# 96-well deep well plate, 2 mL

## Who needs it and why
Laboratories collect, mix, freeze, store and centrifuge liquid samples in batches of 96. They work by hand with multichannel pipettes and on robot decks. They need a plate that is used once and thrown away.

## Business
- 500,000 stacked pairs a year, so 1,000,000 plates
- A cheap product

## What it must fit
- Nests and flat centrifuge carriers: ANSI/SLAS 1 footprint, 127.76 x 85.48 mm ±0.25, corner radius 1.6 to 4.8 mm. Nests locate on the outer sides of the foot, which must be free of scars.
- Pipettes: ANSI/SLAS 4 grid, 8 x 12 wells at 9 mm pitch, A1 centred 14.38 and 11.24 mm from the edges
- Heat-seal film, 0.2 mm thick, pressed on with 300 N at up to 175 °C
- A rubber closing mat, made to suit our wells; its plugs reach 3.5 mm into them

## Targets
- 2.0 mL in every well, clear of the mat's plugs
- The last drops gather on the well's axis, where a tip reaches them
- At most 50 mm high and 120 g empty
- Spins at 3,000 g, full of water, without leaking
- Plates stack with at most 0.4 mm of sideways play each way, lift apart, when empty, with under 2 N, and don't touch the film on the plate below
- Robot jaws squeeze with 15 N; the walls bow by less than 0.2 mm
- The column 1 end can be told by eye and by a sensor, yet every standard nest still takes the plate
- Liquid in the outer wells can be seen from outside

## Environment
- Storage at -80 °C; autoclaving, empty, at 121 °C for 20 minutes
- Water, buffers, ethanol and dilute bleach

# The design

## Two demands that size everything

The first is volume: 2.0 mL on a 9 mm pitch, within 50 mm of height. The second is the centrifuge. A plate of about 109 g with 96 x 2 mL of water weighs 301 g, so at 3,000 g it presses on its foot with 0.301 x 9.81 x 3,000 = 8.9 kN. The sealer's 300 N and the jaws' 15 N are small beside that.

## Fitting 2 mL between neighbours

Separate wells are the first idea. Two 0.75 mm walls and a 1 mm gap for tool steel leave a 6.5 mm opening. Even a straight square well of that size needs 2,000 / 42.25 = 47 mm of liquid. With 3.5 mm for the plugs and 4 mm under the floor, that breaks the height limit. So the wells share their walls.

Round wells in a shared block come next. With an 8.25 mm mouth, 0.5 degrees of draft and a coned floor, a plate at the full 50 mm holds only about 1.9 mL below the plugs.

Square wells do it in 47.5 mm. The mouth is 8.25 mm, which leaves 0.75 mm of wall at the top. Draft thickens this to 1.40 mm just above the floors. Freezing under a mat sets the depth: ice takes 9% more room, so 2.0 mL becomes 2.18 mL. Wells 39.9 mm deep would have only about 2.02 mL under the plugs, and could take just 1.8 mL for freezing. At 43.4 mm deep a well holds 2.46 mL to the brim and about 2.22 mL under the plugs. As liquid, 2.0 mL stands 6.9 mm below the brim. The corners have a 0.8 mm radius, because sharp ones draw liquid up.

A flat floor would leave the last drops in four corners. Each well therefore ends in a cone with a 1 mm tip radius. The outside follows the same slope, so the cone's wall is an even 0.94 mm. The coring between the cones runs up to 10 mm above the bench, to keep plastic from piling up where four wells meet.

## Hanging the block in a skirt

The well block measures 109.25 x 73.25 mm, much less than the footprint. A low foot around its base would be light, but would leave nothing at the top for the next plate's wider foot to stand on. A solid border would add about 1,500 mm² x 43 mm x 0.0009 g/mm³ = 58 g and break the mass limit.

So a full-height skirt stands clear of the block, joined to it by a 1.2 mm deck and by ribs: seven on each long side and five on each end. They are 1.5 mm thick under the deck and taper to 0.7 mm at the foot. They carry the block's load into the skirt and stiffen it against the jaws. The 24 pockets between them open downwards.

## Taking the spin through the foot

The skirt tapers by 1 degree a side outside, which brings its root partly over the flange's foot. It is 1.6 mm thick there and 1.2 mm under the deck. The recess for stacking cuts 1.5 mm into the 3.2 mm flange and leaves a neck of 1.7 mm. Around a perimeter of 412 mm this gives 8,900 / (412 x 1.7) = 13 MPa of mean shear. A 2.4 mm flange would leave 0.9 mm and about 24 MPa, which is too much for polypropylene.

Letting the well tips stand on the carrier would relieve the skirt, but in a stack they would then reach into the wells below. The stacked neighbour's rim comes 2.0 mm above the upper plate's foot. The nubs under the tips therefore end at 2.5 mm. They leave 0.5 mm for film, and a separate support can still bear on them at higher speeds.

## Stacking on the deck, not on the seal

The upper plate's recess slips over the lower one's top edge, which has a 0.4 mm chamfer to lead it in. The play is 0.23 to 0.25 mm a side. The recess's ceiling lands on a strip of deck 0.4 mm wide, so even a plate pushed fully sideways keeps about 0.15 mm of seat on every side. Weight alone holds it: there is no click to overcome.

## A rim that takes the film

The wall tops stand 0.5 mm above the deck. The platen then presses on about 1,400 mm² of crest. If the deck were level with them, it would press on some 3,200 mm² and the seam would get less than half the pressure.

## Showing column 1

A corner cut through the flange would cost a nest one of its locating corners. Instead, two 8 mm corners are cut from the skirt at the column 1 end, down to ledges 5.5 mm above the bench. The flange below stays a full rectangle. A low pip sits on the cut corner at H1.

## One plastic, one shot

Polystyrene softens below 121 °C. Polycarbonate survives it but costs more. Medical polypropylene takes the autoclave and the listed liquids, and welds to polypropylene-faced film. Left unpigmented, it is milky but should let the liquid level show.

Thermoforming is cheap at a million a year, but each 81 mm² cell of sheet would have to stretch to about 1,200 mm² of well, leaving 0.13 mm from a 2 mm sheet. Injection moulding makes the plate in one shot, and asks for:

- **One straight pull.** The tool parts at the flange's foot. Wells and outside draw upwards, pockets downwards, with at least 0.5 degrees on deep walls. The 0.15 mm pip is the only undercut, and shrinks clear.
- **Hidden gates.** Four valve gates of 1.2 mm shut flush in the 1.9 mm wide foot, so the flange's sides stay clean.
- **Room to push.** A stripper frame bears on the deck. Pins push on 39 round pads, 2 mm across, at every other wall crossing. Each pin leaves a 1.5 mm print inside an unbroken 0.25 mm land, so that film can still seal. Small dimples mark the other crossings and the rim's edge.

At a 20 s cycle, one cavity needs 5,600 hours a year. The wall crossings, up to 2.7 mm thick, set the cooling time.

## From tool to bag

Nothing is bought in. Film and mats are sold separately.

1. Mould the plate and cool it on a flat surface.
2. After a day, check footprint, flatness and leaks between wells.
3. Stand one plate on its flange and lower the second straight on to it, cut corners at the same end.
4. Bag the pair.

## Check against the brief

- **Footprint and grid:** met in the nominal sizes, with 2 mm corners. Holding ±0.25 mm after 1.6% shrinkage is to be tested.
- **Scar-free sides:** met; the gates are underneath, and must shut flush because the plate stands on that face.
- **Volume:** met. 2.0 mL stands 3.4 mm below the plugs as liquid, and 0.7 mm below them when frozen.
- **Last drops:** met by the cone, which slopes at 33 degrees to the well's axis, for tips that reach 43.4 mm below the brim.
- **Height and mass:** met, 47.5 mm and about 109 g. A thicker skirt and ribs will use up much of the 11 g in hand, so the mass must be worked out again with them.
- **3,000 g:** missed so far. Mean shear, at 13 MPa, is below the 17 MPa or so at which polypropylene yields in shear, but local yielding is likely at the rib arches and at the skirt's root in the middle of the long sides. Both must be thickened to stay below yield before the spin test and release. By how much has to be worked out from the local stresses; the model doesn't have this thickening yet. The foot must also be kept from spreading, by friction or by the carrier.
- **Stacking:** met, with 0.25 mm of play, 1 N to lift an empty plate and 0.3 mm left above the film. On a plate closed with a mat, the nubs rest on the mat and the flange hardly guides, so the 0.4 mm limit isn't shown there. Whether such plates must stack too is still to be asked of the buyer; if so, the nubs have to end higher.
- **Jaws:** to be tested; the estimate is a few hundredths of a millimetre.
- **Film seal:** to be tested on the sealer.
- **Column 1 end:** met for the eye, by two 8 mm cuts at that end only, and for nests, by the full rectangle of the flange. Whether a sensor picks out the cuts in milky plastic is to be tested; if not, they need an opaque mark.
- **Visible liquid:** to be tested through skirt and well wall.
- **Temperature and liquids:** the plastic suits them. Flatness after autoclaving and knocks at -80 °C, where polypropylene is brittle, are to be tested.
- **Cost:** not costed; it depends on the 109 g of plastic and on reaching the cycle time, and must be worked out before release.

The 3.2 mm flange is none of the heights in ANSI/SLAS 3, so instruments that clamp on its top must be set for it.

design.py (build123d, millimetres) builds the pieces and their assembly, and ends with product, the parts list, where each made piece names the folder of its shop programs. Its other words: bodies: what moves as one, the first standing still; joints: a tree, each at 0 in the pose drawn; loose: taken away before the rest moves; stops: copies that meet at the end of a range; order: each copy with the way it comes from, and how far; show: about six seconds of the product at work; carries: the load of its use; yearly: how many are made in a year; spec: the ratings, loads, sizes and flows of such a product.

FILE: design.py
"""96-well deep well plate, 2 mL: one polypropylene moulding; two of them stand stacked."""
from math import hypot, radians, tan

from build123d import *


HEIGHT = 47.5
WALL, DECK_T = 1, 1.2  # the ledges and the outer wall of the well block, and the deck
DRAFT, STEP_DRAFT = 0.5, 2  # degrees, on deep walls and on low steps

LENGTH, WIDTH, CORNER_R = 127.76, 85.48, 2
FLANGE_H, FLANGE_EDGE_R = 3.2, 0.3  # the edge's radius is also that of the skirt's root

# Skirt and deck. Two cut corners mark the end with column 1 and end on triangular ledges.
SKIRT_L, SKIRT_W, SKIRT_R = 125.1, 82.8, 1.6  # at the level of the bench
SKIRT_DRAFT = 1  # outside; it brings the skirt's root out over the flange's foot
SKIRT_T = 1.6  # at the root, which carries the whole load in a centrifuge; 1.2 under the deck
CUT_CORNER = 8
PIP_R, PIP_H, PIP_Z = 1, 0.15, 39  # a low dome on the cut corner at H1
DECK_EDGE = 0.4  # chamfer, which leads the next plate on
LEDGE_H, LEDGE_INSET = 5.5, 0.8

# Stacking recess inside the flange, which takes the top of the plate below
RECESS_H, RECESS_R, STACK_PLAY = 1.5, 0.8, 0.25

# Wells: ANSI/SLAS 4 grid, centred, so that A1 lies 14.38 and 11.24 from the edges
COLUMNS, ROWS, PITCH = 12, 8, 9
MOUTH, MOUTH_R = 8.25, 0.8
WELL_DEPTH = 43.4  # 2.46 mL to the brim, 2 mL at 6.9 below it; leaves room for ice under a mat's plugs
APEX_R = 1  # the round bottom of the cone, which gathers the last drop
RIM_H = 0.5  # the wall tops stand above the deck, for sealing film
BLOCK_Z, CONE_D = 8.2, 8.6  # lower edge of the well block, and the cones at that level
CORED_Z = 10  # inside the block's outer wall the cones run on up to here, so that the floors are even
NUB_D, NUB_Z, NUB_H = 3.2, 2.5, 1.5
TIP_DRAFT = 10  # degrees, on the nubs
CONE_SLOPE = 2 * (BLOCK_Z - NUB_Z - NUB_H) / (CONE_D - NUB_D)  # inside and outside
BLOCK_L = (COLUMNS - 1) * PITCH + MOUTH + 2 * WALL
BLOCK_W = (ROWS - 1) * PITCH + MOUTH + 2 * WALL

# Wall crossings: a round ejector pad at every other one, as on a chessboard, and a small dimple at those between
PAD_D = 2  # level with the rim; it bulges into the corners of its four wells
EJECTOR_D, EJECTOR_DEPTH = 1.5, 0.1  # the pin's flat print, which leaves the sealing land whole
DIMPLE_D, EDGE_DIMPLE_D, DIMPLE_DEPTH = 1, 0.7, 0.2  # where four wells meet, and two at the rim's edge

# Ribs from block to skirt, arched underneath. The long ones end in feet that stand on the plate below.
RIB_T = 1.5  # under the deck; 0.7 at the feet
OUTER_RIB_X = (BLOCK_L - RIB_T) / 2  # flush with the block's ends
LONG_RIBS_X, LONG_RIBS_Y = (-OUTER_RIB_X, -4 * PITCH, 4 * PITCH, OUTER_RIB_X), (-3 * PITCH, 3 * PITCH)
SHORT_RIBS = (-2 * PITCH, 0, 2 * PITCH)  # on the sides and on the ends
SHORT_RIB_Z, FOOT_W, ARCH_R = 3.5, 0.9, 2.5
POCKET_R = 0.4  # inside corners under the plate

DECK_Z = HEIGHT - RIM_H
STACK_PITCH = DECK_Z - RECESS_H
RECESS_GROW = 2 * (STACK_PLAY - STACK_PITCH * tan(radians(SKIRT_DRAFT)))  # the recess's mouth less the skirt's root
LIFT = 40  # a plate is lifted this far off the stack before it is carried away

# Four valve gates shut flush in the flange's foot, under the long side ribs
GATE_D, GATE_X, GATE_Y = 1.2, LONG_RIBS_X[2], (WIDTH + SKIRT_W + RECESS_GROW) / 4


def lean(height, angle):
    """How far a drafted wall leans over that height."""
    return height * tan(radians(angle))


def crossings(pads):
    """The 39 wall crossings that carry a pad, or the 38 between them."""
    return [((column - COLUMNS / 2) * PITCH, (row - ROWS / 2) * PITCH)
            for column in range(1, COLUMNS) for row in range(1, ROWS) if ((column + row) % 2 == 0) == pads]


def skirt_outline():
    with BuildSketch() as outline:
        Rectangle(SKIRT_L, SKIRT_W)
        chamfer(outline.vertices().group_by(Axis.X)[0], CUT_CORNER)
    return outline.sketch


def well():
    """The room in one well: a round-cornered square that runs into a round-tipped cone."""
    apex = HEIGHT - WELL_DEPTH + APEX_R * (1 - hypot(1, CONE_SLOPE))  # where the cone would come to a point
    top = apex + CONE_SLOPE * PITCH
    with BuildPart() as room:
        with BuildSketch():
            Rectangle(MOUTH, MOUTH)
        extrude(amount=HEIGHT, taper=DRAFT)
        fillet(room.edges().filter_by(Plane.XY, reverse=True), MOUTH_R)
        mirror(about=Plane.XY.offset(HEIGHT / 2), mode=Mode.REPLACE)
        with BuildSketch(Plane.XZ) as section:
            Polygon((0, apex), (PITCH, top), (PITCH, HEIGHT), (-PITCH, HEIGHT), (-PITCH, top), align=None)
            fillet(section.vertices().sort_by(Axis.Y)[0], APEX_R)
            split(bisect_by=Plane.YZ)
        revolve(axis=Axis.Z, mode=Mode.INTERSECT)
    return room.part


def well_tip():
    """The cone and nub that hang under one well, out to where they meet their neighbours."""
    with BuildPart() as tip:
        with BuildSketch(Plane.XZ):
            Polygon((0, NUB_Z), (NUB_D / 2 - lean(NUB_H, TIP_DRAFT), NUB_Z), (NUB_D / 2, NUB_Z + NUB_H),
                    (CONE_D / 2 + (CORED_Z - BLOCK_Z) / CONE_SLOPE, CORED_Z), (0, CORED_Z), align=None)
        revolve(axis=Axis.Z)
        Box(PITCH, PITCH, 2 * HEIGHT, mode=Mode.INTERSECT)
    return tip.part


def pad():
    """An ejector pad. It runs down the well corners with their draft, so that the cores draw"""
    with BuildPart() as post:
        with BuildSketch(Plane.XZ):
            Polygon((0, CORED_Z), (PAD_D / 2 + lean(HEIGHT - CORED_Z, DRAFT), CORED_Z), (PAD_D / 2, HEIGHT), (0, HEIGHT),
                    align=None)
        revolve(axis=Axis.Z)
    return post.part


def pockets():
    """The 24 pockets under the deck, between skirt, ribs and well block."""
    thinner = 2 * lean(DECK_Z - DECK_T, DRAFT)  # ribs and block, at the level of the bench
    with BuildPart() as room:
        with BuildSketch():
            add(skirt_outline())
            offset(amount=-SKIRT_T)
            Rectangle(BLOCK_L - thinner, BLOCK_W - thinner, mode=Mode.SUBTRACT)
            with Locations([(x, 0) for x in LONG_RIBS_X + SHORT_RIBS]):
                Rectangle(RIB_T - thinner, WIDTH, mode=Mode.SUBTRACT)
            with Locations([(0, y) for y in LONG_RIBS_Y + SHORT_RIBS]):
                Rectangle(LENGTH, RIB_T - thinner, mode=Mode.SUBTRACT)
        extrude(amount=DECK_Z - DECK_T, taper=DRAFT)
        fillet(room.edges().filter_by_position(Axis.Z, WALL, DECK_Z), POCKET_R)
    return room.part


def recess():
    """The stacking recess, rounded where the skirt meets the flange."""
    with BuildPart() as room:
        with BuildSketch():
            RectangleRounded(SKIRT_L + RECESS_GROW, SKIRT_W + RECESS_GROW, RECESS_R)
        extrude(amount=RECESS_H, taper=STEP_DRAFT)
        fillet(room.edges().group_by(Axis.Z)[-1], POCKET_R)
    return room.part


def underside():
    """All the room under the plate."""
    with BuildPart() as room:
        # Vault under the well block, which arches the ribs
        with BuildSketch():
            add(skirt_outline())
            offset(amount=-SKIRT_T - FOOT_W)
        extrude(amount=BLOCK_Z, taper=STEP_DRAFT)
        fillet(room.edges().group_by(Axis.Z)[-1], ARCH_R)
        add(pockets())
        # The three middle ribs of each side end short
        span = SHORT_RIBS[-1] - SHORT_RIBS[0] + PITCH
        for size in ((span, SKIRT_W - 2 * SKIRT_T), (SKIRT_L - 2 * SKIRT_T, span)):
            with BuildSketch():
                Rectangle(*size)
            extrude(amount=SHORT_RIB_Z, taper=DRAFT)
        # Hollow ledges
        inset = LEDGE_INSET + WALL
        with BuildSketch():
            with Locations(((inset + CUT_CORNER - SKIRT_L) / 2, 0)), GridLocations(0, SKIRT_W - 2 * inset - CUT_CORNER, 1, 2):
                RectangleRounded(CUT_CORNER - inset, CUT_CORNER, SKIRT_R - WALL)
        extrude(amount=LEDGE_H - WALL, taper=STEP_DRAFT)
        add(recess())
        # Coring between the cones
        smaller = 2 * (WALL + lean(DECK_Z - DECK_T - BLOCK_Z, DRAFT))
        with BuildSketch(Plane.XY.offset(BLOCK_Z)):
            RectangleRounded(BLOCK_L - smaller, BLOCK_W - smaller, MOUTH_R)
        extrude(amount=CORED_Z - BLOCK_Z, taper=STEP_DRAFT)
        with GridLocations(PITCH, PITCH, COLUMNS, ROWS):
            add(well_tip(), mode=Mode.SUBTRACT)
    return room.part


def shell():
    """The outside: skirt, ledges, flange, rim and pip."""
    with BuildPart() as body:
        with BuildSketch() as skirt:
            add(skirt_outline())
            fillet(skirt.vertices(), SKIRT_R)
        extrude(amount=DECK_Z, taper=SKIRT_DRAFT)
        chamfer(body.edges().group_by(Axis.Z)[-1], DECK_EDGE)
        with BuildSketch():
            RectangleRounded(SKIRT_L - 2 * LEDGE_INSET, SKIRT_W - 2 * LEDGE_INSET, SKIRT_R)
        extrude(amount=LEDGE_H, taper=STEP_DRAFT)
        with BuildSketch():
            RectangleRounded(LENGTH, WIDTH, CORNER_R)
        extrude(amount=FLANGE_H, taper=DRAFT)
        fillet(body.faces().filter_by(Plane.XY).sort_by(Axis.Z)[1].edges(), FLANGE_EDGE_R)
        with BuildSketch(Plane.XY.offset(DECK_Z)):
            Rectangle(BLOCK_L, BLOCK_W)
        extrude(amount=RIM_H, taper=STEP_DRAFT)
        with Locations(Location(((CUT_CORNER - SKIRT_L) / 2, (CUT_CORNER - SKIRT_W) / 2, PIP_Z), (0, 0, 45))):
            with Locations((lean(PIP_Z, SKIRT_DRAFT) + PIP_R - PIP_H, 0, 0)):
                Sphere(PIP_R)
    return body.part


def topside():
    """The plate before it is hollowed from below, with its wells, pads and dimples."""
    with BuildPart() as body:
        add(shell())
        with GridLocations(PITCH, PITCH, COLUMNS, ROWS):
            add(well(), mode=Mode.SUBTRACT)
        with Locations(crossings(pads=True)):
            add(pad())
            with Locations((0, 0, HEIGHT)):
                Cylinder(EJECTOR_D / 2, 2 * EJECTOR_DEPTH, mode=Mode.SUBTRACT)
        for d, places in ((DIMPLE_D, Locations(crossings(pads=False))),
                          (EDGE_DIMPLE_D, GridLocations(PITCH, ROWS * PITCH, COLUMNS - 1, 2)),
                          (EDGE_DIMPLE_D, GridLocations(COLUMNS * PITCH, PITCH, 2, ROWS - 1))):
            with Locations((0, 0, HEIGHT - DIMPLE_DEPTH / 2)), places:
                Cone(d / 2 - DIMPLE_DEPTH, d / 2, DIMPLE_DEPTH, mode=Mode.SUBTRACT)
    return body.part


def make_plate():
    with BuildPart() as plate:
        add(topside())
        add(underside(), mode=Mode.SUBTRACT)
    return plate.part


if __name__ == "__main__":
    plate = make_plate()
    assembly = Compound(children=[
        Location((0, 0, 0)) * plate,  # Plate-1
        Location((0, 0, STACK_PITCH)) * plate,  # Plate-2
    ])

GRIP_X = SKIRT_L / 2 - lean(HEIGHT / 2, SKIRT_DRAFT)  # fingers and jaws pinch the middle of the two ends
LOWER_GRIP, UPPER_GRIP = [GRIP_X, 0, HEIGHT / 2], [GRIP_X, 0, STACK_PITCH + HEIGHT / 2]
GRAMS = 109  # one empty plate
WEIGHT = round(GRAMS * 9.81 / 1000, 2)

product = {
    "name": "96-well deep well plate, 2 mL",
    "yearly": 500000,  # stacks of two
    # Natural polypropylene is see-through but slightly milky
    "pieces": {"Plate": {"folder": "plate", "material": "PP medical", "finish": "clear"}},
    "bodies": {"lower": ["Plate-1"], "upper": ["Plate-2"]},
    # The flange guides the first 1 mm of the lift; above that the plate is free in the hand
    "joints": [{"name": "unstack", "type": "slide", "on": "lower", "moves": "upper", "at": [0, 0, DECK_Z],
                "axis": [0, 0, 1], "range": [0, LIFT], "loose": True}],
    "stops": [{"joint": "unstack", "at": 0, "between": ["Plate-2", "Plate-1"]}],
    "order": [{"put": ["Plate-1"]}, {"put": ["Plate-2"], "from": [0, 0, 1], "travel": 10}],
    "show": [{"move": {"unstack": LIFT}, "seconds": 3}, {"move": {"unstack": 0}, "seconds": 3}],
    "carries": [{"on": ["Plate-2"], "newtons": 15}],  # five full plates stacked on top
    "spec": {
        "size": [LENGTH, WIDTH, STACK_PITCH + HEIGHT],
        "grams": 2 * GRAMS,
        "mates": [["Plate-1", "SBS plate"], ["Plate-1", "wells 96"]],
        "wetted": ["Plate-1", "Plate-2"],
        "meets": ["water", "ethanol", "bleach", "autoclave"],
        "range_c": [-80, 121],
        # The target, not yet a rating: the skirt's root and the ribs are likely to yield locally.
        # One plate on its flange in a flat carrier, with 2 mL in each well: 8.9 kN. Above this it needs a support under the nubs.
        "rcf": 3000,
        "loads": [{"on": "Plate-2", "newtons": 300, "way": [0, 0, -1]}],  # a sealer's platen, or a hand leaning on a mat
        "acts": [
            {"act": "plate grip", "mate": "gripper jaws", "grip": "Plate-2", "at": UPPER_GRIP,
             "by": ["stiffness of skirt and ribs"], "curve": [[0, 0], [0.03, 15]], "source": "worked"},
            {"act": "lift", "joint": "unstack", "from": 0, "to": LIFT, "grip": "Plate-2", "at": UPPER_GRIP, "hold": "Plate-1",
             "by": [["Plate-2", "Plate-1"]], "curve": [[0, WEIGHT], [LIFT, WEIGHT]], "source": "worked"},
            {"act": "plate in nest", "mate": "SBS nest", "grip": "Plate-1", "at": LOWER_GRIP,
             "by": ["weight of both plates"], "curve": [[0, 2 * WEIGHT], [10, 2 * WEIGHT]], "source": "worked"},
            # Mat and film are sold apart and not drawn, so their curves are estimates
            # The mat goes on one column of 8 plugs at a time and clears 2 mL, liquid or frozen.
            {"act": "press mat on", "mate": "square-plug mat", "hold": "Plate-2", "at": [0, 0, STACK_PITCH + HEIGHT],
             "by": ["rubber plugs in the mouths"], "curve": [[0, 0], [1, 30], [3, 20], [3.5, 40]], "source": "estimated"},
            {"act": "seal peel", "mate": "sealing film", "hold": "Plate-2", "at": [-BLOCK_L / 2, -BLOCK_W / 2, STACK_PITCH + HEIGHT],
             "by": ["adhesive"], "curve": [[0, 0], [5, 15], [BLOCK_L - 5, 12], [BLOCK_L, 0]], "source": "estimated"},
            {"act": "restack", "joint": "unstack", "from": LIFT, "to": 0, "grip": "Plate-2", "at": UPPER_GRIP, "hold": "Plate-1",
             "by": [["Plate-2", "Plate-1"]], "curve": [[LIFT, -WEIGHT], [0, -WEIGHT]], "source": "worked"},
        ],
    },
}
